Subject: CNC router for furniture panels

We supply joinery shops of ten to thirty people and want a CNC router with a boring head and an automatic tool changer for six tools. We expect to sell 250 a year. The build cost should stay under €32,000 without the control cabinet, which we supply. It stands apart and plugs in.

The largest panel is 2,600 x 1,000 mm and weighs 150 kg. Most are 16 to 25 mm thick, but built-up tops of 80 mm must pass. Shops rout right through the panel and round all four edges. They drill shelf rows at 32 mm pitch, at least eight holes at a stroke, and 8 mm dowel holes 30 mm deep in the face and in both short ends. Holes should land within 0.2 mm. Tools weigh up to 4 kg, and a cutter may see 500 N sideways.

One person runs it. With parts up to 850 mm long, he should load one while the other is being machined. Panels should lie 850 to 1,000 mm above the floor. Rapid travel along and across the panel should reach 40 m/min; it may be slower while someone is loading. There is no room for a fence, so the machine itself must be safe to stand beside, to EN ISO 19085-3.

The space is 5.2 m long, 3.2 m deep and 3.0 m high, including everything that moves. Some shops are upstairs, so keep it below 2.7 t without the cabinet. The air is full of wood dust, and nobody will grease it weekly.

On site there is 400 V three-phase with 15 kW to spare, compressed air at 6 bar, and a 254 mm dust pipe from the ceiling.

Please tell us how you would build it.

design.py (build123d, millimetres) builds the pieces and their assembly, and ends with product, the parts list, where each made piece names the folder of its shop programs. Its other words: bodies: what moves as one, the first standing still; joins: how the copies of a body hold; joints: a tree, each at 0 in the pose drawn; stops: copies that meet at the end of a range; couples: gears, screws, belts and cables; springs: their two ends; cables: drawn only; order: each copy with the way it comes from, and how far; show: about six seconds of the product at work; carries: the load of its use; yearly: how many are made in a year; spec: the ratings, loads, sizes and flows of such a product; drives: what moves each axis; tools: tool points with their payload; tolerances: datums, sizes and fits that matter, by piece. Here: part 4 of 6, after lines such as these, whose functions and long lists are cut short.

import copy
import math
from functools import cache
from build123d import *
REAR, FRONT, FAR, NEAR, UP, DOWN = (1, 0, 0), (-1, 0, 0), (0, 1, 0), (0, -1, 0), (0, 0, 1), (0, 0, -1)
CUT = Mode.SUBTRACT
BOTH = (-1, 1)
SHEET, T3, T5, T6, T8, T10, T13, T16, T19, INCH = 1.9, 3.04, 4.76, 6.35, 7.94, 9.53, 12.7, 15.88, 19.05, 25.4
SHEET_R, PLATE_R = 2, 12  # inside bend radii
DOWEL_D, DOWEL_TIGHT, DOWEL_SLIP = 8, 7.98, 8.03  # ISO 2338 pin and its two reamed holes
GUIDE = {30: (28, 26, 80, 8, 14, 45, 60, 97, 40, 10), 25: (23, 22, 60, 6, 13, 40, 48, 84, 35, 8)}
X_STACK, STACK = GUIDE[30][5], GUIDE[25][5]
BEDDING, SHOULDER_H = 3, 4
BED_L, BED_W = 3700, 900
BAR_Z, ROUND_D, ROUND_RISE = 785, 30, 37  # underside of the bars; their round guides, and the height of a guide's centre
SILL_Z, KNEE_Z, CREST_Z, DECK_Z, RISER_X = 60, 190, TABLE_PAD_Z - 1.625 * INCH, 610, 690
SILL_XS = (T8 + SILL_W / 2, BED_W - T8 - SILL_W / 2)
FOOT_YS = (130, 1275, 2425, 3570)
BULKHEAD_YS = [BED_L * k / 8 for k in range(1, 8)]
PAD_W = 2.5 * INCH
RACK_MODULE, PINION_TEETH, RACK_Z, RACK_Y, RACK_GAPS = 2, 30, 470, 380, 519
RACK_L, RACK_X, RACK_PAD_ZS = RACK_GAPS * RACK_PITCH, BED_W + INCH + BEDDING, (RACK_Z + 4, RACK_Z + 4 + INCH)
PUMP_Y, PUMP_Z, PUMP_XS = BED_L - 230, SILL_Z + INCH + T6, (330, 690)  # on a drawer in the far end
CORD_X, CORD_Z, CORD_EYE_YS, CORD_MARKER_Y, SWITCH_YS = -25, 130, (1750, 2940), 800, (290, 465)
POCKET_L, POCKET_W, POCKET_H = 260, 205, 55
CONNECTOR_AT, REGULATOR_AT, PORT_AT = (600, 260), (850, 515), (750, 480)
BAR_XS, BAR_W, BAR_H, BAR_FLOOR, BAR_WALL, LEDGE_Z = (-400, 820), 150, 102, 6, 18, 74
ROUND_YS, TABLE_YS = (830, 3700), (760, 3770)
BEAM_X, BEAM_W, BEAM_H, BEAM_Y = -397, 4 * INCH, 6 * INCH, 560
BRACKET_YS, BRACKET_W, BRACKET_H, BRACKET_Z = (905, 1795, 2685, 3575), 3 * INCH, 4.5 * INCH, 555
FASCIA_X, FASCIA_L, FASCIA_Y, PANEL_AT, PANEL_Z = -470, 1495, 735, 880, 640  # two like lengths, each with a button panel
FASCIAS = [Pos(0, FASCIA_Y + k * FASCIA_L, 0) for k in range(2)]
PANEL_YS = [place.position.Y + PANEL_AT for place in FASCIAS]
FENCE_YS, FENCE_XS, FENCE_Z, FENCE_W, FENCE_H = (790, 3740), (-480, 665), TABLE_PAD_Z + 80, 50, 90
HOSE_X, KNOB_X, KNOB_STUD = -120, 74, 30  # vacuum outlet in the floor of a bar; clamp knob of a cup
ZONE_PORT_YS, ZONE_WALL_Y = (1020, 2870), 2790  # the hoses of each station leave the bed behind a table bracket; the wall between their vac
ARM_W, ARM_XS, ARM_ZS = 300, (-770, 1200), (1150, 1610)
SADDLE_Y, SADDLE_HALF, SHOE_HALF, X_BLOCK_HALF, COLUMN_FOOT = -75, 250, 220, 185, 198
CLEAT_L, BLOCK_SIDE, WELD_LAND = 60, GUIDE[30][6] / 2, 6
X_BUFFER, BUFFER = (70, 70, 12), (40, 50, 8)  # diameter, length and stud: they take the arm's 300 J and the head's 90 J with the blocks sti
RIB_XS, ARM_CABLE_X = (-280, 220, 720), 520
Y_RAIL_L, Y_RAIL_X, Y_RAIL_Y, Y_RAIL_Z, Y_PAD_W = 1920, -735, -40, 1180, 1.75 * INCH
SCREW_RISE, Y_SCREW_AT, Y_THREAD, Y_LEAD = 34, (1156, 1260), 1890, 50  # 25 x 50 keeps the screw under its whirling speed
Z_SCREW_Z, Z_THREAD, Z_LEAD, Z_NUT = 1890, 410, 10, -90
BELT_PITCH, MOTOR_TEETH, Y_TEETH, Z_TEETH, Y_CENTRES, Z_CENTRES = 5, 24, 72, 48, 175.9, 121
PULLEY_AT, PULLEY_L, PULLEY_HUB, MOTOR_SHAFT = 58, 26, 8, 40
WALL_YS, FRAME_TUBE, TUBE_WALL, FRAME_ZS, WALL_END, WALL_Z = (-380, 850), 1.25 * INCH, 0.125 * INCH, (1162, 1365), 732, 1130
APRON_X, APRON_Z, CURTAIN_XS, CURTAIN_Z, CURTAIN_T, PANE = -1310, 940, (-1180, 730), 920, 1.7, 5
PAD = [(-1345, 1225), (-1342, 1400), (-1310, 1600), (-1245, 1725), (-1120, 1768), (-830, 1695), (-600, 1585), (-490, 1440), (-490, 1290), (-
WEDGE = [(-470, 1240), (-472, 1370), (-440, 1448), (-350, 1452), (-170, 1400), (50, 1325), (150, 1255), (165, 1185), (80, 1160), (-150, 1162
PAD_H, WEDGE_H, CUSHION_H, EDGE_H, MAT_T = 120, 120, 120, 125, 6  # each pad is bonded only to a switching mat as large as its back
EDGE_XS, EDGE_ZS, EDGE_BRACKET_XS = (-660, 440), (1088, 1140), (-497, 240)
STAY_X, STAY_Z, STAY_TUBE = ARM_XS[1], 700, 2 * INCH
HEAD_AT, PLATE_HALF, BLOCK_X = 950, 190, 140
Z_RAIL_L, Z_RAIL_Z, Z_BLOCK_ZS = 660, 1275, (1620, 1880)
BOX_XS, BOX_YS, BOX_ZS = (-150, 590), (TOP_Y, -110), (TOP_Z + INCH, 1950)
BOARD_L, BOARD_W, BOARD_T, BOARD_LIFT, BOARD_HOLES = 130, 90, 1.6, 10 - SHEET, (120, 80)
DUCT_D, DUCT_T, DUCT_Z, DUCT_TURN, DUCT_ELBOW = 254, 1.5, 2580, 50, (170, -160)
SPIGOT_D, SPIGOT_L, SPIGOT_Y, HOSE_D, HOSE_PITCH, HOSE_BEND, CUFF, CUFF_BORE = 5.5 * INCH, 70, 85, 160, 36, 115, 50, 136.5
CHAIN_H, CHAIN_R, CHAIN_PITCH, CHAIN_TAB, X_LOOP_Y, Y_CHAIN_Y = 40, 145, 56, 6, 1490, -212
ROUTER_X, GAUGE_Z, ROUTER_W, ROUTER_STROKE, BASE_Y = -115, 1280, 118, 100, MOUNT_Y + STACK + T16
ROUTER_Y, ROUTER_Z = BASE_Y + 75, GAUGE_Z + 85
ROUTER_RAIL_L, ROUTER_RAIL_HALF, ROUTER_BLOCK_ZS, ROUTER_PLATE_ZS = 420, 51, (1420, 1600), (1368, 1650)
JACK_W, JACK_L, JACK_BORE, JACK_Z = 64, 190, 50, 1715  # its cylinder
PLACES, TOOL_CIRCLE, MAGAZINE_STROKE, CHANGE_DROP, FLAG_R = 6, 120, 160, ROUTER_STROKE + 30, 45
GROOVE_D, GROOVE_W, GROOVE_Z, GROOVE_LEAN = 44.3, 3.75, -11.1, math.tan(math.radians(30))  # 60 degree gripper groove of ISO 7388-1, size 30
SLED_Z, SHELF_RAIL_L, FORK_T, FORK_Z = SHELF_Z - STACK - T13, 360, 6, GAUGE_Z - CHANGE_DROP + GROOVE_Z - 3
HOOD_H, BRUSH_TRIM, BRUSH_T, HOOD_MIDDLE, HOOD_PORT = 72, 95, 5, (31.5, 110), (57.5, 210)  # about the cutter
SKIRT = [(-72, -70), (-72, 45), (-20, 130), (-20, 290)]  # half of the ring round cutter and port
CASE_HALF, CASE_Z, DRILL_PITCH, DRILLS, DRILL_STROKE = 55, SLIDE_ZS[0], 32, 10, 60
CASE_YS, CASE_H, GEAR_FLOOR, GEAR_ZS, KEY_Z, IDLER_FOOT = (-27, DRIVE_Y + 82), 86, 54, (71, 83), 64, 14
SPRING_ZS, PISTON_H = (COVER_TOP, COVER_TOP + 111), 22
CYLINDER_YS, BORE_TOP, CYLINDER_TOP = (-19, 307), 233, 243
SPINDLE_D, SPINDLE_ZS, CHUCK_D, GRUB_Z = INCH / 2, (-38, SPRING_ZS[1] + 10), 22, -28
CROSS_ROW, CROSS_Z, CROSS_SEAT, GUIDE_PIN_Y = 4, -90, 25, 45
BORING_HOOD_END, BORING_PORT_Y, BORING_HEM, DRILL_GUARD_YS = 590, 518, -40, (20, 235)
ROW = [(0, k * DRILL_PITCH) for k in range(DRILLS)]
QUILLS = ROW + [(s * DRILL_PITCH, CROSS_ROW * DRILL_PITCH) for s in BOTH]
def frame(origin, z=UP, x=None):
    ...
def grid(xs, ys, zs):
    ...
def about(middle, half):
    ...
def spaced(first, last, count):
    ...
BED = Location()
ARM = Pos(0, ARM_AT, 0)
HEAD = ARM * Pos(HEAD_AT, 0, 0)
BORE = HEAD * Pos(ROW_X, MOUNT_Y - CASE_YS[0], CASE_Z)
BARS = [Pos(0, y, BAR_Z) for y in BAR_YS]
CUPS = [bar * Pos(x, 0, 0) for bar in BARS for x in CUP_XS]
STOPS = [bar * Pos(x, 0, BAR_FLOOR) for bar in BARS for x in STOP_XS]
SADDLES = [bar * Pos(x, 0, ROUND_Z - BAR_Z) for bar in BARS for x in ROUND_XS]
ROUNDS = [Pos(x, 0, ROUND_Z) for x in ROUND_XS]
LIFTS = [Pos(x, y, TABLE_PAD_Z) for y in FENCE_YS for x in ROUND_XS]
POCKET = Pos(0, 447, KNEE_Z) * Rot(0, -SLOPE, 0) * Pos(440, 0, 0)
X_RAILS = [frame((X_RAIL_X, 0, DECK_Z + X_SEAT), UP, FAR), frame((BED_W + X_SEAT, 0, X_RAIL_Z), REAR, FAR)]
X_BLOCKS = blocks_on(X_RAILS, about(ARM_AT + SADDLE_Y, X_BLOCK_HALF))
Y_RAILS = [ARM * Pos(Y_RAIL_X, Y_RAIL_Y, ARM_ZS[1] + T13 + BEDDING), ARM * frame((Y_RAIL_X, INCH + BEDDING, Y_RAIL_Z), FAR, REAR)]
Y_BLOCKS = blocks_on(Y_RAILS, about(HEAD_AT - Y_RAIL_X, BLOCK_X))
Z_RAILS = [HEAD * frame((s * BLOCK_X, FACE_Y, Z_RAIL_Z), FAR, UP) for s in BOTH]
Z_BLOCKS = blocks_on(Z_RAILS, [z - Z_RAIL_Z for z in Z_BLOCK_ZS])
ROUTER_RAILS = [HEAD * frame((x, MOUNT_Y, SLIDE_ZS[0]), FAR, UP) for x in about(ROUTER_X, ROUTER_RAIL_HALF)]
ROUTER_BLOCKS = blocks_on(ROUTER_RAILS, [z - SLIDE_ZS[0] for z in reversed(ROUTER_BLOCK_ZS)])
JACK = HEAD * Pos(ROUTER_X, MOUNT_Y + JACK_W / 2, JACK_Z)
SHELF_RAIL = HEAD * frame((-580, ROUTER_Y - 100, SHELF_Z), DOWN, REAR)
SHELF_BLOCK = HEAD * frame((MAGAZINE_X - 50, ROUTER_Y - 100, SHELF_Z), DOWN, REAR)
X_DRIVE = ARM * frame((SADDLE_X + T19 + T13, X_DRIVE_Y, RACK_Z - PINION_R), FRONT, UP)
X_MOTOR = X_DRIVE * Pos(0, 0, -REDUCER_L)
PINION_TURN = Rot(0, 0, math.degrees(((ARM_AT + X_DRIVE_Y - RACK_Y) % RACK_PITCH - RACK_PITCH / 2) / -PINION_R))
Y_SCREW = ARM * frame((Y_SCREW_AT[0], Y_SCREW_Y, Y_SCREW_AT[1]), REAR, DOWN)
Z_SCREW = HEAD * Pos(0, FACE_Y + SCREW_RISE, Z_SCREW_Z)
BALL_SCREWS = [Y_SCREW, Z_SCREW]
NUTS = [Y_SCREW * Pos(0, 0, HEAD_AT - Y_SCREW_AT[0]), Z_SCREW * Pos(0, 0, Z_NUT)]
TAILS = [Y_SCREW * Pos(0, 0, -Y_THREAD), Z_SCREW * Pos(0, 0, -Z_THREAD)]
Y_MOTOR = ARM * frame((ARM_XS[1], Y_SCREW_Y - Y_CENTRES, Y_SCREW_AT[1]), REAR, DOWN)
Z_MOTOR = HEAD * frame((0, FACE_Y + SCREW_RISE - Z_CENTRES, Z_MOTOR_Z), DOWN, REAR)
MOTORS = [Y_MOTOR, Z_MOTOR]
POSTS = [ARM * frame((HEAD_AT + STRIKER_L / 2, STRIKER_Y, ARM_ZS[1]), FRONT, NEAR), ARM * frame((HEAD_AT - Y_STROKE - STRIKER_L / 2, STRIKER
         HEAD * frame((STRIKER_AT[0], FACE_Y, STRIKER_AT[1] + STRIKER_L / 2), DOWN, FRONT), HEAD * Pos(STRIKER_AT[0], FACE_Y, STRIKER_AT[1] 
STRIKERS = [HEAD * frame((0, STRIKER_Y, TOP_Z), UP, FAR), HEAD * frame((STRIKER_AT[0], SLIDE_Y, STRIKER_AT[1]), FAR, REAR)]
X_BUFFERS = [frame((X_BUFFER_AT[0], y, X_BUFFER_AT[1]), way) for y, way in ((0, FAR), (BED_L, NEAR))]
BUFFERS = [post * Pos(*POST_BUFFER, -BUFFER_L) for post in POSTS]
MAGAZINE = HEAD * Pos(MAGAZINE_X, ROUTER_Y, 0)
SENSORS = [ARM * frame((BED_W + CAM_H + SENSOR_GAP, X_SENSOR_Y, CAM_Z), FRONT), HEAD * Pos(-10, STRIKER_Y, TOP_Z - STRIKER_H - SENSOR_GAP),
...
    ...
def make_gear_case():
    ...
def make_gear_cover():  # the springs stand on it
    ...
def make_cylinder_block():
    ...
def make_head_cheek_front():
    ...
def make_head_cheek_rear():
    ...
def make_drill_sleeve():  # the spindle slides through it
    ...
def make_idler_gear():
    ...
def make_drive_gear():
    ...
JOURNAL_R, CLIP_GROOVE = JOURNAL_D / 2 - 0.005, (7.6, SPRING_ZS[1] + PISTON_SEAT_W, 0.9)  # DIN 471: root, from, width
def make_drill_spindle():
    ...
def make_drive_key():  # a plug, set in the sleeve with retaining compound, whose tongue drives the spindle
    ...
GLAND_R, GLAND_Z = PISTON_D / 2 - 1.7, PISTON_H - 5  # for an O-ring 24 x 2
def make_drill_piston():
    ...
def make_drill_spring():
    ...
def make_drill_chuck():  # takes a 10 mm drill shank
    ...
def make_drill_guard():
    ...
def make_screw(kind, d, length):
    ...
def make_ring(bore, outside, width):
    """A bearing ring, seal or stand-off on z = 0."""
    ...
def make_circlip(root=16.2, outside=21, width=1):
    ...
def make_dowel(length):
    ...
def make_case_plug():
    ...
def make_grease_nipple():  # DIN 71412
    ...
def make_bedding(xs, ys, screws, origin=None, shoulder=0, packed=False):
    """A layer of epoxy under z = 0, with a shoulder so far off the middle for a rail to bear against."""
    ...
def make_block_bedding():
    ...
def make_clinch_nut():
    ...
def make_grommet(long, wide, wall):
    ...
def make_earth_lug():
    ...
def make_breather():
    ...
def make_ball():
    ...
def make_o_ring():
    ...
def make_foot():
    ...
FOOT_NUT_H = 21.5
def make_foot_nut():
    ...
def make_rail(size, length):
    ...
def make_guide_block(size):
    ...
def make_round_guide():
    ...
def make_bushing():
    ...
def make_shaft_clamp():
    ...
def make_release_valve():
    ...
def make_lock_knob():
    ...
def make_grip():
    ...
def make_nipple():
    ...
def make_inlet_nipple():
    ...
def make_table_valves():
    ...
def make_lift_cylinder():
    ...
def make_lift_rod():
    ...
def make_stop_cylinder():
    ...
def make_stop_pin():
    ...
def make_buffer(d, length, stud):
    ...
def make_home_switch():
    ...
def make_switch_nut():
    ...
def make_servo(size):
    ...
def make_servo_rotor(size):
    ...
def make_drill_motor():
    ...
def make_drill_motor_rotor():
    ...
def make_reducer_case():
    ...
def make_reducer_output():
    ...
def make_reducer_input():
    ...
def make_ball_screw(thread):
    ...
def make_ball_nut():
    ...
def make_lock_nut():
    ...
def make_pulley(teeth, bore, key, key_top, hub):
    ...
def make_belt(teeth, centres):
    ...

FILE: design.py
def make_chain(chain):
    """An energy chain: its bend about the origin, the fixed run at -y and the moving run at +y, both toward +x."""
    _, out, width, fixed_run, moving_run = chain
    inner, middle, runs = out - CHAIN_H, out - CHAIN_H / 2, ((-1, fixed_run), (1, moving_run))
    bend = round(math.pi * middle / CHAIN_PITCH)
    links = [Pos(x, side * middle) for side, run in runs for x in range(CHAIN_PITCH // 2, int(run) - 25, CHAIN_PITCH)]
    links += [Rot(0, 0, 180 * (k + 0.5) / bend) * Pos(0, middle) for k in range(bend)]
    with BuildSketch() as band:
        with BuildLine():
            Polyline((0, -out), (fixed_run, -out), (fixed_run, -inner), (0, -inner))
            ThreePointArc((0, -inner), (-inner, 0), (0, inner))
            Polyline((0, inner), (moving_run, inner), (moving_run, out), (0, out))
            ThreePointArc((0, out), (-out, 0), (0, -out))
        make_face()
        with Locations(*links):
            Circle(9, mode=CUT)  # pivots
    with BuildPart() as p:
        extrude([Pos(0, 0, z) * band.face() for z in (-width / 2, width / 2 - 7)], amount=7, dir=UP)
        with Locations(*[link * Pos(0, s * (CHAIN_H / 2 - 3)) for link in links for s in BOTH]):
            Box(26, 3, width - 14)  # cross bars
    return p.part


@cache
def make_chain_end(width):
    half = width / 2
    with BuildPart() as p:
        prism("x", mirrored([(half + 20, 0), (half + 20, CHAIN_TAB), (half + 6, CHAIN_TAB), (half + 6, CHAIN_H + CHAIN_TAB)]), about(0, 9.5))
        block(about(0, 10), about(0, half + 0.05), (0, CHAIN_H + 0.05), CUT)
        rounds(5.5, grid([0], about(0, half + 14), [0]), UP, CHAIN_TAB, CUT)
    return p.part


@cache
def make_tube_plug(size, wall):
    with BuildPart() as p:
        prism("z", oblong(about(0, size / 2), about(0, size / 2), 2), (0, 3))
        block(about(0, size / 2 - wall + 0.02), about(0, size / 2 - wall + 0.02), (-12, 0))
        block(about(0, size / 2 - wall - 2), about(0, size / 2 - wall - 2), (-12, 0), CUT)
    return p.part


def make_hose(start, through, end):
    """A ribbed hose from its spigot down onto its sleeve, about the origin of HEAD."""
    a, b = [Plane(HEAD.inverse() * cuff) for cuff in (start, end)]
    lead = 1.25 * HOSE_BEND
    path = Wire(FilletPolyline(a.offset(CUFF).origin, a.offset(CUFF + lead).origin, *through, b.offset(CUFF + lead).origin, b.offset(CUFF).origin, radius=HOSE_BEND).edges())
    count = 2 * round(path.length / HOSE_PITCH) - 1
    knots = [a.origin, *(path @ (k / count) for k in range(count + 1)), b.origin]
    ways = [(q - p).normalized() for p, q in zip(knots, knots[1:])]
    mitres = [Plane(knot, z_dir=u + v) for knot, u, v in zip(knots, ways[:1] + ways, ways + ways[-1:])]
    folds = []
    for k, way in enumerate(ways):
        with BuildPart() as fold:
            with BuildSketch(Plane(knots[k], z_dir=way)):
                Circle(HOSE_D / 2 if k % 2 else SPIGOT_D / 2 + 3)
                Circle((SPIGOT_D if 0 < k <= count else CUFF_BORE) / 2, mode=CUT)
            extrude(amount=2 * CUFF, both=True)
            split(bisect_by=mitres[k], keep=Keep.TOP)
            split(bisect_by=mitres[k + 1], keep=Keep.BOTTOM)
        folds.append(fold.part)
    with BuildPart() as p:
        add(folds)
    return p.part


@cache
def make_hose_clip():
    with BuildPart() as p:
        barrel(SPIGOT_D + 8, (15, 29))
        block((SPIGOT_D / 2 + 3, SPIGOT_D / 2 + 14), about(0, 14), (16, 28))
        barrel(SPIGOT_D + 6, (15, 29), CUT)
    return p.part


@cache
def make_duct_band():
    r = DUCT_D / 2
    with BuildPart() as p:
        turned([(r, 0), (r + 1.5, 0), (r + 1.5, 6), (r + 6, 9), (r + 6, 15), (r + 1.5, 18), (r + 1.5, 24), (r, 24)])
        block((r + 2, r + 18), about(0, 16), (4, 20))
    return p.part


def make_router_cylinder():
    half = JACK_W / 2
    with BuildPart() as p:
        prism("z", oblong(about(0, half), about(0, half), 6), (0, JACK_L))
        block(about(0, half), (-half, 6 - half), (-20, JACK_L + 20))  # feet
        barrel(JACK_BORE, (28, 55 + ROUTER_STROKE), CUT)
        barrel(20.05, (0, 28), CUT)
        clear(JACK_SCREWS)
    return p.part


ROD_END = ROUTER_PLATE_ZS[1] + INCH - JACK_Z


def make_router_rod():
    z, r = 30 + ROUTER_STROKE, JACK_BORE / 2 - 0.03
    with BuildPart() as p:
        turned([(0, ROD_END - 22), (8, ROD_END - 22), (8, ROD_END), (10, ROD_END), (10, z), (r, z), (r, z + 25), (0, z + 25)])
    return p.part


TAPER = [(15.875, 0), (8.9, 47.8), (6.5, 47.8), (6.5, 52), (4.5, 54), (4.5, 63), (6.5, 65), (6.5, 70)]  # ISO 30 shank, 7:24, with pull stud


def make_router():
    z, half = ROUTER_Z - GAUGE_Z, ROUTER_W / 2
    with BuildPart() as p:
        prism("z", oblong(about(0, half), about(0, half + 1), 8), (z, 400))
        block(about(0, 75), (BASE_Y - ROUTER_Y, BASE_Y - ROUTER_Y + 15), (z + 5, 350))
        turned([(0, 10), (40, 10), (45, 15), (45, z), (0, z)])
        turned([(0, 400), (54, 400), (54, 455), (45, 455), (45, 520), (0, 520)])  # fan and release cylinder
        block(about(0, 35), (half, half + 35), (320, 395))  # terminal box
        rounds(24, [(0, half + 18, 395)], UP, 20)  # its gland
        with Locations(*grid(spaced(-36, 36, 7), [half], [205])):
            Box(5, 8, 190, mode=CUT)  # cooling grooves
        barrel(55.1, (10, 110), CUT)
        barrel(67, (110, 300), CUT)
        barrel(40.1, (300, 380), CUT)
        clear(ROUTER_SCREWS)
        dowel_holes(ROUTER_DOWELS, ROUTER, DOWEL_SLIP)
        with BuildSketch(Plane(ROUTER_DOWELS.own[1].position, x_dir=UP, z_dir=FAR)):
            SlotCenterToCenter(3, DOWEL_SLIP)
        extrude(amount=15, mode=CUT)
        sink(HOOD_SCREWS.own, 5, 16)
    return p.part


def make_router_shaft():
    with BuildPart() as p:
        turned([*TAPER[:3], (6.5, 70), (0, 70), (0, 378), (20, 378), (20, 298), (33, 298), (33, 112), (27.5, 112), (27.5, 0)])
    return p.part


@cache
def make_tool_holder():
    root, rim = about(GROOVE_Z, GROOVE_W / 2), about(GROOVE_Z, GROOVE_W / 2 + (25 - GROOVE_D / 2) * GROOVE_LEAN)
    with BuildPart() as p:
        turned([(0, 70), *reversed(TAPER), (15.875, -3.2), (25, -3.2), (25, rim[1]), (GROOVE_D / 2, root[1]), (GROOVE_D / 2, root[0]), (25, rim[0]), (25, -19.1), (16, -19.1), (16, -40),
                (21, -40), (21, -58), (17, -62), (6, -62), (6, -35), (0, -35)])
    return p.part


@cache
def make_cutter():
    with BuildPart() as p:
        barrel(12, (-115, -35))
        for s in BOTH:  # flutes
            block((0, s * 7), (s * 1.5, s * 7), (-115, -80), CUT)
    return p.part


BIT_L = 70


@cache
def make_drill_bit():
    with BuildPart() as p:
        turned([(0, 0), (5, 0), (5, -25), (4, -27), (4, 2 - BIT_L), (0.8, 2 - BIT_L), (0, -BIT_L)])
        for s in BOTH:  # flutes
            block((0, s * 5), (s * 1.2, s * 5), (-BIT_L, -32), CUT)
    return p.part


@cache
def make_cross_head():
    with BuildPart() as p:
        block(about(0, 17), about(0, CROSS_SEAT - 2), (CROSS_Z - 18, -55))
        block(about(0, 17), about(0, GUIDE_PIN_Y + 10), (-55, -40))
        rounds(GUIDE_ROD_D - 0.03, grid([0], about(0, GUIDE_PIN_Y), [-40]), UP, 40 + DRILL_STROKE + GUIDE_BUSH_L)  # steel guide rods, which take the boring thrust
        barrel(CHUCK_D + 0.05, (CROSS_Z + 5, -40), CUT)
        barrel(28, (-66, -56), CUT)
        rounds(14.05, [(0, -40, CROSS_Z)], FAR, 80, CUT)
    return p.part


@cache
def make_cross_input():
    r = CHUCK_D / 2
    with BuildPart() as p:
        turned([(0, CROSS_Z + 7.1), (r, CROSS_Z + 7.1), (r, -65.9), (13.9, -65.9), (13.9, -56.1), (r, -56.1), (r, -18), (SPINDLE_D / 2 + 0.015, -18), (SPINDLE_D / 2 + 0.015, SPINDLE_ZS[0]), (0, SPINDLE_ZS[0])])
        tap(SPINDLE_GRUBS, past=2)
    return p.part


@cache
def make_cross_output():
    with BuildPart() as p:
        rounds(14, [(0, 1 - CROSS_SEAT, CROSS_Z)], FAR, 2 * CROSS_SEAT - 2)
        for way in (NEAR, FAR):
            rounds(20, [(0, way[1] * (CROSS_SEAT - 1.9), CROSS_Z)], way, 22)
            rounds(10, [(0, way[1] * CROSS_SEAT, CROSS_Z)], way, 21, CUT)
        tap(CROSS_GRUBS, past=2)
    return p.part


def make_valve_island():
    z = CYLINDER_TOP
    with BuildPart() as p:
        block(about(0, 46), (-14, 302), (z, z + 20))
        with Locations(*grid([0], spaced(0, ROW[-1][1], len(QUILLS) + 3), [z + 39])):
            Box(56, 18, 38)
        rounds(4.5, on(QUILLS, z), UP, 10, CUT)
        clear(VALVE_SCREWS)
    return p.part


def make_indexer():
    z = SLED_Z + T13
    with BuildPart() as p:
        prism("z", oblong(about(0, 30), about(0, 30), 6), (z, z + 150))
        barrel(50, (z + 150, z + 180))
        barrel(40, (z - 3, z))
        barrel(20.04, (z - 3, z + 20), CUT)
        barrel(44, (z + 20, z + 45), CUT)
        sink(INDEXER_SCREWS.own, 5, 24)
    return p.part


INDEXER_END = SLED_Z - 40


def make_indexer_shaft():
    z = SLED_Z + T13
    with BuildPart() as p:
        barrel(14, (INDEXER_END, z))
        barrel(20, (SLED_Z - 8, z + 21))
        barrel(43, (z + 20.1, z + 44))
        block((0, 9), about(0, 2.5), (INDEXER_END + 2, SLED_Z - 10))  # key
        barrel(HUB_SCREW.d, (INDEXER_END, INDEXER_END + 18), CUT)
        block(about(0, 4), (6, 7), about(SLED_Z - 18, 3.5), CUT)  # flat for the set screw
    return p.part


def make_ram():
    with BuildPart() as p:
        prism("z", oblong(about(0, 18), about(0, 18), 4), (-205, 0))
        barrel(25, (-20 - 10 - MAGAZINE_STROKE, -20), CUT)
        barrel(10.04, (-20, 0), CUT)
        sink(RAM_SCREWS.seen(RAM), 5, T19 + 9)
    return p.part


def make_ram_rod():
    with BuildPart() as p:
        z = -20 - MAGAZINE_STROKE
        turned([(0, z - 10), (12.47, z - 10), (12.47, z), (5, z), (5, 25), (4, 25), (4, 43), (0, 43)])
    return p.part


def make_junction_box():
    y = 110 + T13
    with BuildPart() as p:
        prism("y", oblong(about(-560, 50), (1370, 1510), 8), (y, y + 55))
        rounds(24, [(-560, y + 28, 1348), (-560, y + 28, 1510)], UP, 22)  # glands
        rounds(24, [(-510, y + 28, 1440)], REAR, 22)
        sink(JUNCTION_SCREWS.own, 5, 24)
    return p.part


@cache
def make_oiler():
    with BuildPart() as p:
        block(about(0, 35), about(0, 25), (0, 14))  # distributor
        rounds(44, [(0, -85, 32)], FAR, 150)
        block(about(0, 15), about(0, 20), (14, 32))
        clear(OILER_SCREWS)
    return p.part


def make_pump():
    z = PUMP_Z
    with BuildPart() as p:
        for x in PUMP_XS:
            block(about(x, 25), about(PUMP_Y, 130), (z, z + 30))
        rounds(210, [(270, PUMP_Y, z + 125)], REAR, 250)  # motor
        block((520, 780), about(PUMP_Y, 135), (z + 30, z + 280))
        rounds(110, [(650, PUMP_Y, z + 280)], UP, 110)  # inlet filter
        block((590, 730), (PUMP_Y - 130, PUMP_Y - 40), (z + 290, z + 370))  # valves and vacuum switches
        sink(PUMP_SCREWS.own, 10, 26)
    return p.part


def make_stop_switch():
    with BuildPart() as p:
        prism("x", oblong(SWITCH_YS, about(CORD_Z + 8, 32), 12), (-48, 0))
        rounds(18, [(CORD_X, SWITCH_YS[1], CORD_Z)], FAR, 15)
        clear(SWITCH_SCREWS)
    return p.part


@cache
def make_cord_eye():
    with BuildPart() as p:
        barrel(6, (-T8, 16))
        barrel(14, (0, 4))
        rounds(24, [(0, -4, -CORD_X)], FAR, 8)
        rounds(10, [(0, -4, -CORD_X)], FAR, 8, CUT)
    return p.part


def make_cord_marker():
    with BuildPart() as p:
        turned([(0, -T8), (3, -T8), (3, 0), (8, 0), (8, 15), (31, 15), (31, 35, 6), (0, 38)])
        rounds(8, [(0, -40, -CORD_X)], FAR, 80, CUT)
    return p.part


def make_connector():
    x, z = CONNECTOR_AT
    with BuildPart() as p:
        prism("y", oblong(about(x, 73), about(z, 36), 5), (-5, 0))
        prism("y", oblong(about(x, 56), about(z, 24), 6), (-32, -5))
        prism("y", oblong(about(x, 52), about(z, 20), 5), (0, 25))
        prism("y", oblong(about(x, 50), about(z, 18), 4), (-32, -14), CUT)
        clear(CONNECTOR_SCREWS)
    return p.part


def make_regulator():
    x, z = REGULATOR_AT
    with BuildPart() as p:
        block(about(x, 40), (-4, 0), about(z + 25, 12))
        block(about(x, 24), (-62, -4), about(z + 25, 18))
        rounds(46, [(x, -38, z - 75)], UP, 82)  # bowl
        rounds(38, [(x, -38, z + 43)], UP, 95)  # knob
        rounds(44, [(x, -62, z + 25)], NEAR, 20)  # gauge
        block((x - 56, x - 24), (-58, -20), (z - 50, z + 16))  # dump valve and pressure switch
        clear(REGULATOR_SCREWS)
    return p.part


@cache
def make_button_panel():
    with BuildPart() as p:
        prism("x", oblong(about(0, 178), about(PANEL_Z, 42), 5), (FASCIA_X - 3, FASCIA_X))
        block((FASCIA_X, FASCIA_X + 45), about(0, 155), about(PANEL_Z, 25))
        rounds(29, grid([FASCIA_X - 3], spaced(-125, 125, 6), [PANEL_Z - 4]), FRONT, 12)
        clear(PANEL_SCREWS.only(0), Pos(0, PANEL_YS[0], 0))
    return p.part


@cache
def make_safety_edge():
    with BuildPart() as p:
        prism("x", [(0, EDGE_ZS[0]), (0, EDGE_ZS[1]), (-EDGE_H, EDGE_ZS[1], 20), (-EDGE_H, EDGE_ZS[0], 20)], about(0, (EDGE_XS[1] - EDGE_XS[0]) / 2))
    return p.part


@cache
def make_contact_strip():
    with BuildPart() as p:
        extrude(pad_outline(PAD, 0), amount=MAT_T, dir=FAR)
    return p.part


@cache
def make_wedge_mat():
    with BuildPart() as p:
        extrude(pad_outline(WEDGE, 0), amount=MAT_T, dir=FAR)
    return p.part


@cache
def make_cushion_mat():
    with BuildPart() as p:
        prism("y", CUSHION, (0, MAT_T))
    return p.part


def tufts(line, hem):
    """Parts the bristles that hang from the hem along the line."""
    cuts = []
    for a, b in zip(line, line[1:]):
        side = Vector(b) - Vector(a)
        cuts += [frame(Vector(a) + side.normalized() * s, UP, side) for s in spaced(14, side.length - 14, round(side.length / 16))]
    with BuildSketch(Plane.XY.offset(hem)) as gaps:
        with Locations(*cuts):
            Rectangle(2, 14)
    extrude(gaps.sketch, amount=-BRUSH_TRIM, mode=CUT)


def make_brush():  # the magazine's fork comes in through its bristles
    zs = (-HOOD_H - BRUSH_TRIM, 24 - HOOD_H)
    with BuildPart() as p:
        prism("z", [(*corner, BRUSH_T) for corner in round_hood(BRUSH_T)], zs)
        prism("z", [(*corner, SHEET_R) if k % len(SKIRT) else corner for k, corner in enumerate(HOOD_RING)], zs, CUT)
        clear(BRUSH_SCREWS, HOOD)
        tufts([*HOOD_RING, HOOD_RING[0]], -HOOD_H)
    return p.part


def make_boring_brush():
    with BuildPart() as p:
        prism("z", [*BORING_SKIRT, *reversed(inset(BORING_SKIRT, -BRUSH_T))], (BORING_HEM - BRUSH_TRIM, BORING_HEM + 24))
        for screws in BORING_BRUSH_SCREWS:
            clear(screws)
        tufts(BORING_SKIRT, BORING_HEM)
    return p.part


def fitted(screws):
    return [place * make_screw(screws.kind, screws.d, screws.length) for place in screws.places]


def pinned(dowels):
    return [place * Pos(0, 0, -dowels.seated) * make_dowel(dowels.length) for place in dowels.places]


def lined(grommets):
    return [place * make_grommet(grommets.long, grommets.wide, grommets.wall) for place in grommets.places]


# ---------------------------------------------------------------- assembly

FAR_END = Pos(0, BED_L + T16, 0)
STEM_FEET = [*SPINDLES, IDLER * Pos(0, 0, IDLER_FOOT)]
BEARING_SEATS = [seat for sleeve, foot in zip(SLEEVES, STEM_FEET) for seat in (foot, sleeve * Pos(0, 0, GEAR_FLOOR - SEAT_W))]
PISTONS = [BORE * Pos(x, y, SPRING_ZS[1]) for x, y in QUILLS]
RACK_SEAT, ROUND_SEATS, BLOCK_SEATS = frame((RACK_X, 0, 0), REAR, FAR), [place * Pos(0, 0, -ROUND_RISE) for place in ROUNDS], [place * Pos(0, 0, X_STACK + BEDDING) for place in X_BLOCKS]
BLOCK_CLEATS = [seat * frame((0, 0, 0), DOWN, way) * Pos(0, BLOCK_SIDE + BEDDING, 0) for seat in BLOCK_SEATS for way in (FRONT, REAR)]
HOUSING_SEAT, TAIL_SEAT = [place * frame((0, -SCREW_RISE, 0), FAR, FRONT) for place in (Y_SCREW, TAILS[0])]
CROSS_BITS = [head * frame((0, way[1] * CROSS_SEAT, CROSS_Z), (0, -way[1], 0)) for head in CROSS_HEADS for way in (NEAR, FAR)]
BITS = [spindle * Pos(0, 0, SPINDLE_ZS[0]) for spindle in SPINDLES[:DRILLS]] + CROSS_BITS
MOTOR_PULLEYS = [motor * Pos(0, 0, MOTOR_SHAFT - PULLEY_L) for motor in MOTORS]
WALLS = [ARM * Pos(0, y, 0) for y in WALL_YS]
PADS = [wall * Pos(0, s * MAT_T, 0) for s, wall in zip(BOTH, WALLS)]
MATS = [PADS[0], WALLS[1]]
CURTAINS = [place * turn for place in CURTAIN_FRAMES for turn in (Pos(), Pos(sum(CURTAIN_XS), 2 * (T10 + CURTAIN_T), 0) * Rot(0, 0, 180))]
BACKINGS = [ARM * Pos(0, y, 0) for y in (NOSE_YS[0], NOSE_YS[1] - T10)]
CLINCH_NUTS = [place * frame((0, 0, -stack), DOWN) for screws, stack in CLINCHED for place in screws.places]
ROUTER_HOSE = [(-500, 410, 2150), (-300, 460, 1980)]
BORING_HOSE = [(-530, 610, 2250), (-740, 720, 1680), (-300, 730, 1740)]

if __name__ == "__main__":
    assembly = Compound(children=[
        BED * make_bed_front_near(),  # Bed front near-1
        BED * make_bed_front_far(),  # Bed front far-1
        *[Pos(0, y, 0) * make_bed_back() for y in (0, BED_L / 2 - T10)],  # Bed back
        BED * make_bed_end_near(),  # Bed end near-1
        Pos(0, BED_L - T10, 0) * make_bed_end_far(),  # Bed end far-1
        *[Pos(0, y, 0) * make_bulkhead() for y in BULKHEAD_YS],  # Bulkhead
        *[Pos(x, 0, 0) * make_sill() for x in SILL_XS],  # Sill
        *[rail * make_x_rail_pad() for rail in X_RAILS],  # X rail pad
        BED * make_rack_pad(),  # Rack pad-1
        *[rail * make_bedding((0, BED_L), about(0, PAD_W / 2), X_RAIL_SCREWS, shoulder=GUIDE[30][0] / 2, packed=True) for rail in X_RAILS],  # X rail bedding
        RACK_SEAT * make_bedding((RACK_Y, RACK_Y + RACK_L), RACK_PAD_ZS, RACK_SCREWS, RACK_SEAT),  # Rack bedding-1
        *[place * make_bedding(about(0, PAD_W / 2), ROUND_YS, ROUND_SCREWS, ROUND_SEATS[0]) for place in ROUND_SEATS],  # Round guide bedding
        *[place * make_tray_arm() for place in TRAY_ARMS],  # Tray arm
        *[POCKET * Rot(0, 0, a) * make_pocket_cleat() for a in (0, 180)],  # Pocket cleat
        *[Pos(0, y, 0) * make_table_bracket() for y in BRACKET_YS],  # Table bracket
        BED * make_front_beam(),  # Front beam-1
        BED * make_front_beam_far(),  # Front beam far-1
        *[Pos(0, y, 0) * make_beam_cap() for y in (BEAM_Y - T6, TABLE_YS[1], ZONE_WALL_Y)],  # Beam cap
        BED * make_front_guide_pad(),  # Front guide pad-1
        BED * make_rear_guide_pad(),  # Rear guide pad-1
        BED * make_end_box(),  # End box-1
        BED * make_end_box_plate(),  # End box plate-1
        BED * make_end_box_wall(),  # End box wall-1
        *[Pos(x, y, 0) * make_foot() for x in SILL_XS for y in FOOT_YS],  # Levelling foot
        *[Pos(x, y, SILL_Z - FOOT_NUT_H) * make_foot_nut() for x in SILL_XS for y in FOOT_YS],  # Foot nut
        *[place * make_home_cam() for place in CAMS],  # Home cam
        BED * make_pump_tray(),  # Pump tray-1
        BED * make_pump_hatch(),  # Pump hatch-1
        BED * make_pump(),  # Vacuum pump-1
        *[rail * make_rail(30, BED_L) for rail in X_RAILS],  # X rail
        *[place * make_guide_block(30) for place in X_BLOCKS],  # X block
        BED * make_rack(),  # Rack-1
        *[place * make_buffer_plate() for place in (BED, FAR_END)],  # Buffer plate
        *[place * make_buffer(*X_BUFFER) for place in X_BUFFERS],  # X buffer
        *[place * make_buffer(*BUFFER) for place in BUFFERS],  # Buffer
        *[place * make_home_switch() for place in SENSORS],  # Home switch
        *[place * make_switch_nut() for place in SENSOR_NUTS],  # Switch nut
        *[place * make_earth_lug() for place in EARTHS],  # Earth lug
        *[Pos(0, y, 0) * make_rail_cover() for y in (0, BED_L / 2)],  # Rail cover
        BED * make_chain_tray(),  # Chain tray-1
        X_CHAIN[0] * make_chain(X_CHAIN),  # X energy chain-1
        *[place * make_chain_end(X_CHAIN[2]) for place in X_CHAIN_ENDS],  # X chain end
        POCKET * make_table_valves(),  # Table valves-1
        POCKET * make_pocket_cover(),  # Pocket cover-1
        *[POCKET * Pos(s * (POCKET_L - SHEET) / 2, 0, 0) * make_pocket_end() for s in BOTH],  # Pocket end
        BED * make_stop_switch(),  # Cord stop switch-1
        *[place * make_cord_eye() for place in (*CORD_EYES, CORD_ANCHOR)],  # Cord eye
        CORD_MARKER * make_cord_marker(),  # Cord marker-1
        BED * make_connector(),  # Base connector-1
        BED * make_regulator(),  # Air regulator-1
        *[place * make_fascia() for place in FASCIAS],  # Fascia
        *[Pos(0, y, 0) * make_fascia_end() for y in (FASCIA_Y - SHEET, FASCIA_Y + 2 * FASCIA_L)],  # Fascia end
        *[place * Pos(0, 0, FASCIA_X - BEAM_X) * make_fascia_spacer() for place in FASCIA_SCREWS.places],  # Fascia spacer
        *[Pos(0, y, 0) * make_button_panel() for y in PANEL_YS],  # Button panel
        *[place * make_round_guide() for place in ROUNDS],  # Round guide
        *[Pos(0, y, FENCE_Z) * make_side_stop() for y in FENCE_YS],  # Side stop
        *[place * make_lift_cylinder() for place in LIFTS],  # Side stop cylinder
        *[place * make_lift_rod() for place in LIFTS],  # Side stop rod
        *[Pos(port) * make_nipple() for port in VACUUM_PORTS],  # Beam nipple
        *[place * make_inlet_nipple() for place in VACUUM_INLETS],  # Inlet nipple
        *[bar * make_bar() for bar in BARS],  # Bar
        *[bar * Pos(0, s * sum(STRIP_YS) / 2, 0) * make_bar_strip() for bar in BARS for s in BOTH],  # Bar strip
        *[bar * make_bar_end() for bar in BARS],  # Bar end
        *[bar * make_grip() for bar in BARS],  # Grip
        *[place * make_saddle() for place in SADDLES],  # Saddle
        *[place * Pos(0, y, 0) * make_bushing() for place in SADDLES for y in (-SADDLE_L / 2, SADDLE_L / 2 - BUSH_L)],  # Ball bushing
        *[place * make_shaft_clamp() for place in SADDLES],  # Shaft clamp
        *[bar * make_release_valve() for bar in BARS],  # Release valve
        *[cup * Pos(KNOB_X, 0, LEDGE_Z + T13) * make_lock_knob() for cup in CUPS],  # Lock knob
        *[cup * make_cup_carrier() for cup in CUPS],  # Cup carrier
        *[cup * make_cup_clamp() for cup in CUPS],  # Cup clamp
        *[cup * make_cup_body() for cup in CUPS],  # Cup body
        *[cup * Pos(0, 0, CUP_FACE_Z) * make_cup_face() for cup in CUPS],  # Cup face
        *[cup * Pos(0, 0, BALL_Z) * make_ball() for cup in CUPS],  # Valve ball
        *[cup * Pos(0, 0, LEDGE_Z + NIPPLE_L) * make_valve_spring() for cup in CUPS],  # Valve spring
        *[cup * Pos(0, 0, LEDGE_Z) * make_nipple() for cup in CUPS],  # Cup nipple
        *[place * make_stop_cylinder() for place in STOPS],  # Stop cylinder
        *[place * make_stop_pin() for place in STOPS],  # Stop pin

        ARM * make_x_saddle(),  # X saddle-1
        ARM * make_x_shoe(),  # X shoe-1
        ARM * make_saddle_rib(),  # Saddle rib-1
        *[ARM * Pos(0, y, 0) * make_shoe_gusset() for y in about(SADDLE_Y, SHOE_HALF - T19 / 2)],  # Shoe gusset
        *[place * make_block_bedding() for place in BLOCK_SEATS],  # X block bedding
        *[place * make_cleat() for place in BLOCK_CLEATS + BEARER_CLEATS],  # Cleat
        *[place * make_rack_wiper() for place in WIPERS],  # Rack wiper

        ARM * make_arm_side_near(),  # Arm side near-1
        ARM * make_arm_side_far(),  # Arm side far-1
        ARM * make_arm_top(),  # Arm top-1
        ARM * make_arm_belly(),  # Arm belly-1
        ARM * make_arm_front(),  # Arm front-1
        *[ARM * Pos(x, 0, 0) * make_arm_rib() for x in RIB_XS],  # Arm rib
        ARM * make_column_front(),  # Column front-1
        ARM * make_column_back(),  # Column back-1
        Y_RAILS[0] * make_top_rail_pad(),  # Top rail pad-1
        Y_RAILS[1] * make_side_rail_pad(),  # Side rail pad-1
        *[rail * make_bedding((0, Y_RAIL_L), about(0, Y_PAD_W / 2), Y_RAIL_SCREWS, shoulder=GUIDE[25][0] / 2) for rail in Y_RAILS],  # Y rail bedding
        HOUSING_SEAT * make_bedding(about(0, 45), (-8, THRUST_SEAT), HOUSING_SCREWS, HOUSING_SEAT),  # Housing bedding-1
        TAIL_SEAT * make_bedding(about(0, 48), about(-6, INCH / 2), TAIL_SCREWS, TAIL_SEAT),  # Tail bedding-1
        X_DRIVE * make_x_drive_plate(),  # X drive plate-1
        X_DRIVE * make_reducer_case(),  # X reducer case-1
        X_DRIVE * PINION_TURN * make_reducer_output(),  # X reducer output-1
        X_MOTOR * make_reducer_input(),  # X reducer input-1
        X_DRIVE * PINION_TURN * make_pinion(),  # Pinion-1
        X_MOTOR * make_servo(130),  # X servo-1
        X_MOTOR * make_servo_rotor(130),  # X servo rotor-1
        ARM * make_tow_bracket(),  # Tow bracket-1
        *[rail * make_rail(25, Y_RAIL_L) for rail in Y_RAILS],  # Y rail
        *[place * make_guide_block(25) for place in Y_BLOCKS],  # Y block
        Y_SCREW * make_ball_screw(Y_THREAD),  # Y ball screw-1
        Z_SCREW * make_ball_screw(Z_THREAD),  # Z ball screw-1
        NUTS[0] * make_ball_nut(),  # Y ball nut-1
        NUTS[1] * make_ball_nut(),  # Z ball nut-1
        *[place * make_nut_bracket() for place in NUTS],  # Nut bracket
        *[place * make_bearing_housing() for place in BALL_SCREWS],  # Bearing housing
        *[place * make_ring(20, 29, 28) for place in BALL_SCREWS],  # Thrust bearing inner
        *[place * make_ring(29.04, 47, 28) for place in BALL_SCREWS],  # Thrust bearing outer
        *[place * make_bearing_cap() for place in BALL_SCREWS],  # Bearing cap
        *[place * make_lock_nut() for place in BALL_SCREWS],  # Lock nut
        *[place * make_tail_housing() for place in TAILS],  # Tail housing
        *[place * Pos(0, 0, -12) * make_ring(17, 24.4, 12) for place in TAILS],  # Tail bearing inner
        *[place * Pos(0, 0, -12) * make_ring(24.44, 40, 12) for place in TAILS],  # Tail bearing outer
        *[place * Pos(0, 0, -13.5) * make_circlip() for place in TAILS],  # Tail circlip
        Y_SCREW * Pos(0, 0, PULLEY_AT) * make_pulley(Y_TEETH, 15, 5, 9.8, 32),  # Y pulley-1
        Z_SCREW * Pos(0, 0, PULLEY_AT) * make_pulley(Z_TEETH, 15, 5, 9.8, 32),  # Z pulley-1
        *[place * make_pulley(MOTOR_TEETH, 19, 6, 12.3, 31) for place in MOTOR_PULLEYS],  # Motor pulley
        Y_SCREW * make_belt(Y_TEETH, Y_CENTRES),  # Y belt-1
        Z_SCREW * make_belt(Z_TEETH, Z_CENTRES),  # Z belt-1
        Y_MOTOR * make_servo(80),  # Y servo-1
        Y_MOTOR * make_servo_rotor(80),  # Y servo rotor-1
        Z_MOTOR * make_servo(80),  # Z servo-1
        Z_MOTOR * make_servo_rotor(80),  # Z servo rotor-1
        Y_MOTOR * make_y_motor_plate(),  # Y motor plate-1
        Z_MOTOR * make_z_motor_plate(),  # Z motor plate-1
        ARM * make_belt_guard(),  # Belt guard-1
        *[ARM * Pos(0, y, 0) * make_belt_guard_end() for y in (BELT_GUARD_YS[0] - SHEET, BELT_GUARD_YS[1])],  # Belt guard end
        ARM * make_belt_guard_back(),  # Belt guard back-1
        *[place * make_buffer_post() for place in POSTS],  # Buffer post
        *[place * make_striker() for place in STRIKERS],  # Striker
        Y_CHAIN[0] * make_chain(Y_CHAIN),  # Y energy chain-1
        *[place * make_chain_end(Y_CHAIN[2]) for place in Y_CHAIN_ENDS],  # Y chain end

        ARM * make_guard_wall_near(),  # Guard wall near-1
        ARM * make_guard_wall_far(),  # Guard wall far-1
        *[place * make_guard_rail_near() for place in NEAR_RAILS],  # Guard rail near
        *[place * make_guard_rail_far() for place in FAR_RAILS],  # Guard rail far
        ARM * Pos(FRAME_X, 0, FRAME_ZS[0]) * make_guard_cross_tube(),  # Guard cross tube-1
        *[place * make_guard_lug() for place in NEAR_RAILS],  # Guard lug
        BEARER * make_guard_bearer(),  # Guard bearer-1
        *[place * make_bumper_post() for place in BACKINGS],  # Bumper post
        *[place * make_bumper_rail() for place in BACKINGS],  # Bumper rail
        *[place * Pos(0, 0, GUARD_SEAT + ARM_W) * make_guard_spacer() for place in GUARD_SCREWS.places],  # Guard spacer
        ARM * Pos(STAY_X, 0, STAY_Z) * make_stay_beam(),  # Stay beam-1
        ARM * Pos(STAY_X, STAY_POST_Y, 0) * make_stay_post(),  # Stay post-1
        *[place * make_tube_plug(FRAME_TUBE, TUBE_WALL) for place in RAIL_PLUGS],  # Rail plug
        *[place * make_tube_plug(STAY_TUBE, T6) for place in STAY_PLUGS + BEARER_PLUGS],  # Stay plug
        ARM * make_nose_hood(),  # Nose hood-1
        ARM * make_nose_window(),  # Nose window-1
        ARM * make_nose_apron(),  # Nose apron-1
        ARM * make_apron_window(),  # Apron window-1
        ARM * make_nose_grating(),  # Nose grating-1
        ARM * make_nose_cushion(),  # Nose cushion-1
        PADS[0] * make_nose_pad_near(),  # Nose pad near-1
        PADS[1] * make_nose_pad_far(),  # Nose pad far-1
        PADS[0] * make_wedge_pad_near(),  # Wedge pad near-1
        PADS[1] * make_wedge_pad_far(),  # Wedge pad far-1
        PADS[0] * make_corner_cushion_near(),  # Corner cushion near-1
        PADS[1] * make_corner_cushion_far(),  # Corner cushion far-1
        *[wall * Pos(sum(EDGE_XS) / 2, 0, 0) * Rot(0, 0, a) * make_safety_edge() for wall, a in zip(WALLS, (0, 180))],  # Safety edge
        *[place * make_edge_bracket() for place in EDGE_BRACKETS],  # Edge bracket
        *[place * make_contact_strip() for place in MATS],  # Contact strip
        *[place * make_wedge_mat() for place in MATS],  # Wedge mat
        *[place * make_cushion_mat() for place in MATS],  # Cushion mat
        *[place * make_curtain_bar() for place in CURTAIN_FRAMES],  # Curtain bar
        *[place * make_curtain() for place in CURTAINS],  # Curtain
        *[place * make_curtain_strip() for place in CURTAIN_FRAMES],  # Curtain strip

        HEAD * make_carriage_plate(),  # Carriage plate-1
        HEAD * make_carriage_top(),  # Carriage top-1
        HEAD * make_carriage_cheek(),  # Carriage cheek-1
        *[place * make_oiler() for place in OILERS],  # Oiler
        *[rail * make_rail(25, Z_RAIL_L) for rail in Z_RAILS],  # Z rail
        *[place * make_guide_block(25) for place in Z_BLOCKS],  # Z block
        HEAD * make_belt_case(),  # Belt case-1
        HEAD * make_belt_window_cover(),  # Belt window cover-1
        HEAD * make_tension_lug(),  # Tension lug-1
        *[place * make_tower_post() for place in (HEAD * Pos(0, 2 * POST_Y, 0) * Rot(0, 0, 180), HEAD)],  # Tower post
        HEAD * make_tower_top(),  # Tower top-1
        *[HEAD * Pos(0, POST_Y, 0) * Rot(0, 0, a) * make_tower_gusset() for a in (180, 0)],  # Tower gusset
        HEAD * make_chain_bracket(),  # Chain bracket-1
        Z_CHAIN[0] * make_chain(Z_CHAIN),  # Z energy chain-1
        *[place * make_chain_end(Z_CHAIN[2]) for place in Z_CHAIN_ENDS],  # Z chain end
        HEAD * make_head_box(),  # Head box-1
        HEAD * Pos(BOX_XS[0], 0, 0) * make_head_box_front(),  # Head box front-1
        HEAD * Pos(BOX_XS[1] - SHEET, 0, 0) * make_head_box_rear(),  # Head box rear-1
        HEAD * make_head_box_lid(),  # Head box lid-1
        BOARD * make_valve_board(),  # Valve board-1
        *[place * Pos(0, 0, -BOARD_T - BOARD_LIFT - SHEET) * make_ring(3, 4.2, BOARD_LIFT + SHEET) for place in BOARD_SCREWS.places],  # Board standoff
        DUCT * make_collector_pipe(),  # Collector pipe-1
        OUTLET * make_collector_outlet(),  # Collector outlet-1
        DUCT * make_plenum_back(),  # Plenum back-1
        *[DUCT * Rot(a, 0, 0) * make_plenum_half() for a in (0, 180)],  # Plenum half
        DUCT * make_plenum_front(),  # Plenum front-1
        *[place * make_spigot() for place in SPIGOTS],  # Spigot
        DUCT * make_cradle(),  # Cradle-1
        HEAD * make_hose(CUFFS[0], ROUTER_HOSE, CUFFS[2]),  # Router hose-1
        HEAD * make_hose(CUFFS[1], BORING_HOSE, CUFFS[3]),  # Boring hose-1
        *[cuff * make_hose_clip() for cuff in CUFFS],  # Hose clip
        *[place * make_duct_band() for place in DUCT_BANDS],  # Duct band
        DUCT_SLEEVES[0] * make_router_duct_sleeve(),  # Router duct sleeve-1
        DUCT_SLEEVES[1] * make_boring_duct_sleeve(),  # Boring duct sleeve-1
        *[place * make_ring(HOOD_DUCT_D, SPIGOT_D - 2 * DUCT_T, 20) for place in DUCT_SLEEVES],  # Duct wiper
        DUCT_STAY * make_duct_stay(),  # Duct stay-1
        DUCT_LINK * make_duct_link(),  # Duct link-1

        HEAD * make_shelf(),  # Shelf-1
        HEAD * make_shelf_flange(),  # Shelf flange-1
        HEAD * make_shelf_upright(),  # Shelf upright-1
        HEAD * make_junction_box(),  # Junction box-1
        SHELF_RAIL * make_rail(25, SHELF_RAIL_L),  # Magazine rail-1
        SHELF_BLOCK * make_guide_block(25),  # Magazine block-1
        RAM * make_ram(),  # Magazine cylinder-1
        RAM * make_ram_rod(),  # Magazine rod-1
        HEAD * make_rod_lug(),  # Rod lug-1
        MAGAZINE * make_sled(),  # Sled-1
        MAGAZINE * make_indexer(),  # Indexer-1
        MAGAZINE * make_indexer_shaft(),  # Indexer shaft-1
        MAGAZINE * make_disc_hub(),  # Disc hub-1
        MAGAZINE * make_tool_disc(),  # Tool disc-1
        *[place * make_tool_fork() for place in FORKS],  # Tool fork
        *[place * make_tool_holder() for place in HOLDERS],  # Tool holder
        *[place * make_cutter() for place in HOLDERS],  # Cutter

        HEAD * make_z_plate(),  # Z plate-1
        HEAD * make_chain_lug(),  # Chain lug-1
        *[HEAD * Pos(s * BLOCK_X, 0, 0) * make_z_riser() for s in BOTH],  # Z riser
        *[rail * make_rail(25, ROUTER_RAIL_L) for rail in ROUTER_RAILS],  # Router rail
        *[place * make_guide_block(25) for place in ROUTER_BLOCKS],  # Z block
        HEAD * make_router_plate(),  # Router plate-1
        HEAD * make_router_lug(),  # Router lug-1
        HEAD * make_router_stop(),  # Router stop-1
        JACK * make_router_cylinder(),  # Router cylinder-1
        JACK * make_router_rod(),  # Router rod-1
        ROUTER * make_router(),  # Router-1
        ROUTER * make_router_shaft(),  # Router shaft-1
        HOOD * make_router_hood_top(),  # Router hood top-1
        HOOD_DUCTS[0] * make_router_duct(),  # Router duct-1
        HOOD_DUCTS[1] * make_hood_duct(),  # Hood duct-1
        BORE * make_boring_hood_top(),  # Boring hood top-1
        BORE * make_boring_skirt(),  # Boring skirt-1
        BORE * make_boring_skirt_wall(),  # Boring skirt wall-1
        BORE * make_boring_brush(),  # Boring brush-1
        *[place * make_hood_skirt() for place in SKIRTS],  # Hood skirt
        HOOD * make_brush(),  # Brush-1
        BORE * make_gear_case(),  # Gear case-1
        BORE * BREATHER * make_breather(),  # Breather-1
        BORE * GREASE_POINT * make_grease_nipple(),  # Grease nipple-1
        *[BORE * Pos(x, y, 0) * make_case_plug() for x, y in CASE_PLUGS],  # Case plug
        HEAD_CHEEKS[0] * make_head_cheek_front(),  # Head cheek front-1
        HEAD_CHEEKS[1] * make_head_cheek_rear(),  # Head cheek rear-1
        *[BORE * Pos(x, y, 0) * make_ring(GUIDE_ROD_D, GUIDE_BUSH_D + 0.03, GUIDE_BUSH_L) for x, y in CROSS_PINS],  # Guide bush
        BORE * make_gear_cover(),  # Gear cover-1
        BORE * make_cylinder_block(),  # Cylinder block-1
        BORE * make_valve_island(),  # Valve island-1
        BORE * make_drill_guard(),  # Drill guard-1
        DRILL_MOTOR * make_drill_motor(),  # Drill motor-1
        DRILL_MOTOR * make_drill_motor_rotor(),  # Drill motor rotor-1
        DRILL_MOTOR * make_drive_gear(),  # Drive gear-1
        IDLER * make_idler_gear(),  # Idler gear-1
        *[place * make_drill_sleeve() for place in SPINDLES],  # Drill sleeve
        *[place * make_ring(STEM_D, 19.9, SEAT_W) for place in BEARING_SEATS],  # Sleeve bearing inner
        *[place * make_ring(19.94, SEAT_D, SEAT_W) for place in BEARING_SEATS],  # Sleeve bearing outer
        *[place * Pos(0, 0, -1) * make_circlip() for place in STEM_FEET],  # Sleeve circlip
        *[place * make_drill_spindle() for place in SPINDLES],  # Drill spindle
        *[place * make_drill_piston() for place in PISTONS],  # Drill piston
        *[place * make_ring(JOURNAL_D, 12.5, PISTON_SEAT_W) for place in PISTONS],  # Piston bearing inner
        *[place * make_ring(12.54, PISTON_SEAT_D, PISTON_SEAT_W) for place in PISTONS],  # Piston bearing outer
        *[place * Pos(0, 0, PISTON_SEAT_W) * make_circlip(CLIP_GROOVE[0], 11, 0.8) for place in PISTONS],  # Spindle circlip
        *[place * Pos(0, 0, GLAND_Z) * make_o_ring() for place in PISTONS],  # Piston seal
        *[place * Pos(0, 0, SPRING_ZS[0]) * make_drill_spring() for place in SPINDLES],  # Drill spring
        *[place * frame((0, 0, KEY_Z), REAR, UP) * make_drive_key() for place in SPINDLES],  # Drive key
        *[place * make_drill_chuck() for place in SPINDLES[:DRILLS]],  # Drill chuck
        *[place * make_drill_bit() for place in BITS[::2]],  # Right hand bit
        *[place * make_drill_bit() for place in BITS[1::2]],  # Left hand bit
        *[place * make_cross_head() for place in CROSS_HEADS],  # Cross head
        *[place * make_cross_input() for place in SPINDLES[DRILLS:]],  # Cross head input
        *[place * make_cross_output() for place in CROSS_HEADS],  # Cross head output

        *[place * make_clinch_nut() for place in CLINCH_NUTS],  # Clinch nut
        *pinned(ROUTER_DOWELS),  # Head dowel
        *pinned(FLAG_PIN),  # Home flag
        *pinned(CASE_DOWELS),  # Head dowel
        *pinned(COVER_DOWELS),  # Gear cover dowel
        *fitted(X_RAIL_SCREWS),  # X rail screw
        *fitted(RACK_SCREWS),  # Rack screw
        *fitted(COVER_SCREWS),  # Rail cover screw with thread lock
        *fitted(BUFFER_PLATE_SCREWS[0]),  # Buffer plate screw
        *fitted(BUFFER_PLATE_SCREWS[1]),  # Buffer plate screw
        *fitted(PUMP_SCREWS),  # Pump screw with thread lock
        *fitted(HATCH_SCREWS),  # Pump hatch screw with thread lock
        *fitted(TABLE_VALVE_SCREWS),  # Table valve screw
        *fitted(EARTH_SCREWS),  # Earth screw
        *fitted(TRAY_ARM_SCREWS),  # Tray arm screw with thread lock
        *fitted(TRAY_SCREWS),  # Chain tray screw with thread lock
        *fitted(SWITCH_SCREWS),  # Stop switch screw
        *fitted(CONNECTOR_SCREWS),  # Connector screw
        *fitted(REGULATOR_SCREWS),  # Regulator screw with thread lock
        *fitted(POCKET_SCREWS[0]),  # Pocket screw with thread lock
        *fitted(POCKET_SCREWS[1]),  # Pocket screw with thread lock
        *fitted(FASCIA_SCREWS),  # Fascia screw with thread sealant
        *fitted(PANEL_SCREWS),  # Button panel screw
        *fitted(ROUND_SCREWS),  # Round guide screw
        *fitted(LIFT_SCREWS),  # Side stop cylinder screw
        *fitted(FENCE_SCREWS),  # Side stop screw with thread lock
        *fitted(SADDLE_SCREWS),  # Saddle screw
        *fitted(CLAMP_SCREWS),  # Shaft clamp screw
        *fitted(RELEASE_SCREWS),  # Release valve screw
        *fitted(BAR_END_SCREWS),  # Bar end screw with thread lock
        *fitted(GRIP_SCREWS),  # Grip screw
        *fitted(STOP_SCREWS),  # Stop cylinder screw
        *fitted(SHOE_SCREWS),  # X block screw
        *fitted(DRIVE_PLATE_SCREWS),  # X drive plate screw
        *fitted(REDUCER_SCREWS),  # Reducer screw
        *fitted(X_MOTOR_SCREWS),  # X servo screw
        *fitted(PINION_GRUB),  # Pinion set screw
        *fitted(Y_RAIL_SCREWS),  # Y rail screw
        *fitted(HOUSING_SCREWS),  # Bearing housing screw
        *fitted(TAIL_SCREWS),  # Tail housing screw
        *fitted(CAP_SCREWS),  # Bearing cap screw
        *fitted(NUT_SCREWS),  # Ball nut screw
        *fitted(NUT_BRACKET_SCREWS),  # Nut bracket screw
        *fitted(MOTOR_SCREWS),  # Servo screw
        *fitted(MOTOR_GRUBS),  # Motor pulley set screw
        *fitted(PULLEY_GRUBS),  # Screw pulley set screw
        *fitted(Y_MOTOR_PLATE_SCREWS),  # Y motor plate screw
        *fitted(BELT_GUARD_SCREWS),  # Belt guard screw with thread lock
        *fitted(BELT_BACK_SCREWS),  # Belt guard back screw
        *fitted(WIPER_SCREWS[0]),  # Wiper screw
        *fitted(WIPER_SCREWS[1]),  # Wiper screw
        *fitted(POST_SCREWS),  # Buffer post screw
        *fitted(STRIKER_SCREWS),  # Striker screw
        *fitted(GUARD_SCREWS),  # Guard screw
        *fitted(GUARD_LUG_SCREWS),  # Guard lug screw
        *fitted(STAY_SCREWS),  # Stay screw
        *fitted(BEARER_SCREWS),  # Stay screw
        *fitted(STAY_POST_SCREWS),  # Stay post screw

        *fitted(CURTAIN_SCREWS),  # Curtain screw
        *fitted(EDGE_SCREWS),  # Trim screw
        *fitted(EYE_SCREWS),  # Lifting hole screw
        *fitted(X_CHAIN_SCREWS),  # X chain screw
        *fitted(TOW_SCREWS),  # Tow bracket screw with thread lock
        *fitted(Y_CHAIN_SCREWS),  # Y chain screw
        *fitted(Y_BLOCK_SCREWS),  # Y block screw
        *fitted(TOP_SCREWS),  # Carriage top screw
        *fitted(CHEEK_SCREWS),  # Cheek screw
        *fitted(CHEEK_FOOT_SCREWS),  # Cheek foot screw
        *fitted(OILER_SCREWS),  # Oiler screw
        *fitted(Z_RAIL_SCREWS),  # Z rail screw
        *fitted(Z_BLOCK_SCREWS),  # Z block screw
        *fitted(BELT_CASE_SCREWS),  # Belt case screw
        *fitted(BELT_LID_SCREWS),  # Z motor plate screw
        *fitted(BELT_COVER_SCREWS),  # Trim screw
        *fitted(TENSION_LUG_SCREWS),  # Tension lug screw
        *fitted(TENSION_SCREW),  # Belt tension screw
        *fitted(TOWER_SCREWS[0]),  # Tower screw
        *fitted(TOWER_SCREWS[1]),  # Tower screw
        *fitted(CRADLE_SCREWS),  # Cradle screw with thread lock
        *fitted(BOX_SCREWS),  # Head box screw with thread lock
        *fitted(LID_SCREWS),  # Lid screw with thread lock
        *fitted(BOARD_SCREWS),  # Board screw
        *fitted(Z_CHAIN_SCREWS),  # Z chain screw
        *fitted(CHAIN_LUG_SCREWS),  # Chain lug screw
        *fitted(ROUTER_RAIL_SCREWS),  # Z rail screw
        *fitted(ROUTER_BLOCK_SCREWS),  # Router block screw
        *fitted(ROUTER_LUG_SCREWS),  # Router slide screw
        *fitted(ROUTER_STOP_SCREWS),  # Router slide screw
        *fitted(JACK_SCREWS),  # Router cylinder screw
        *fitted(ROUTER_SCREWS),  # Router screw
        *fitted(HOOD_SCREWS),  # Router hood screw with thread lock
        *fitted(BORING_HOOD_SCREWS),  # Boring hood screw
        *fitted(BRUSH_SCREWS),  # Brush screw
        *fitted(BORING_BRUSH_SCREWS[0]),  # Brush screw
        *fitted(BORING_BRUSH_SCREWS[1]),  # Brush screw
        *fitted(DUCT_STAY_SCREWS),  # Duct stay screw
        *fitted(SHELF_SCREWS),  # Shelf screw
        *fitted(SHELF_RAIL_SCREWS),  # Magazine rail screw
        *fitted(SLED_SCREWS),  # Sled screw
        *fitted(RAM_SCREWS),  # Magazine cylinder screw
        *fitted(LUG_SCREWS),  # Rod lug screw
        *fitted(INDEXER_SCREWS),  # Indexer screw
        *fitted(HUB_GRUB),  # Hub set screw
        *fitted(DISC_SCREWS),  # Disc screw
        *fitted(HUB_SCREW),  # Hub end screw
        *fitted(FORK_SCREWS),  # Fork screw
        *fitted(JUNCTION_SCREWS),  # Junction box screw
        *fitted(CASE_SCREWS),  # Gear case screw
        *fitted(CHEEK_ROOT_SCREWS),  # Gear case screw
        *fitted(CHEEK_SIDE_SCREWS[0]),  # Head cheek screw
        *fitted(CHEEK_SIDE_SCREWS[1]),  # Head cheek screw
        *fitted(CYLINDER_SCREWS),  # Cylinder block screw
        *fitted(DRILL_MOTOR_SCREWS),  # Drill motor screw
        *fitted(DRIVE_GRUB),  # Drive gear set screw
        *fitted(VALVE_SCREWS),  # Valve island screw
        *fitted(DRILL_GUARD_SCREWS),  # Drill guard screw with thread lock
        *fitted(BORING_SKIRT_SCREWS),  # Drill guard screw with thread lock
        *fitted(SPINDLE_GRUBS),  # Spindle set screw
        *fitted(BIT_GRUBS),  # Bit set screw
        *fitted(CROSS_GRUBS),  # Cross bit set screw
        *lined(END_PORT),  # End port grommet
        *lined(SLOPE_PORTS),  # Slope grommet
        *lined(END_BOX_PORT),  # End box grommet
        *lined(FASCIA_PORT),  # Fascia grommet
        *lined(BAR_PORTS),  # Bar grommet
        *lined(SADDLE_PORTS),  # Saddle grommet
        *lined(SLIDE_PORT),  # Z plate grommet
        *lined(COLUMN_PORT),  # Column grommet
        *lined(ARM_TOP_PORT),  # Arm top grommet
        *lined(ARM_FRONT_PORT),  # Arm front grommet
        *lined(WALL_PORTS),  # Wall grommet
        *lined(BOX_PORTS[0]),  # Large box grommet
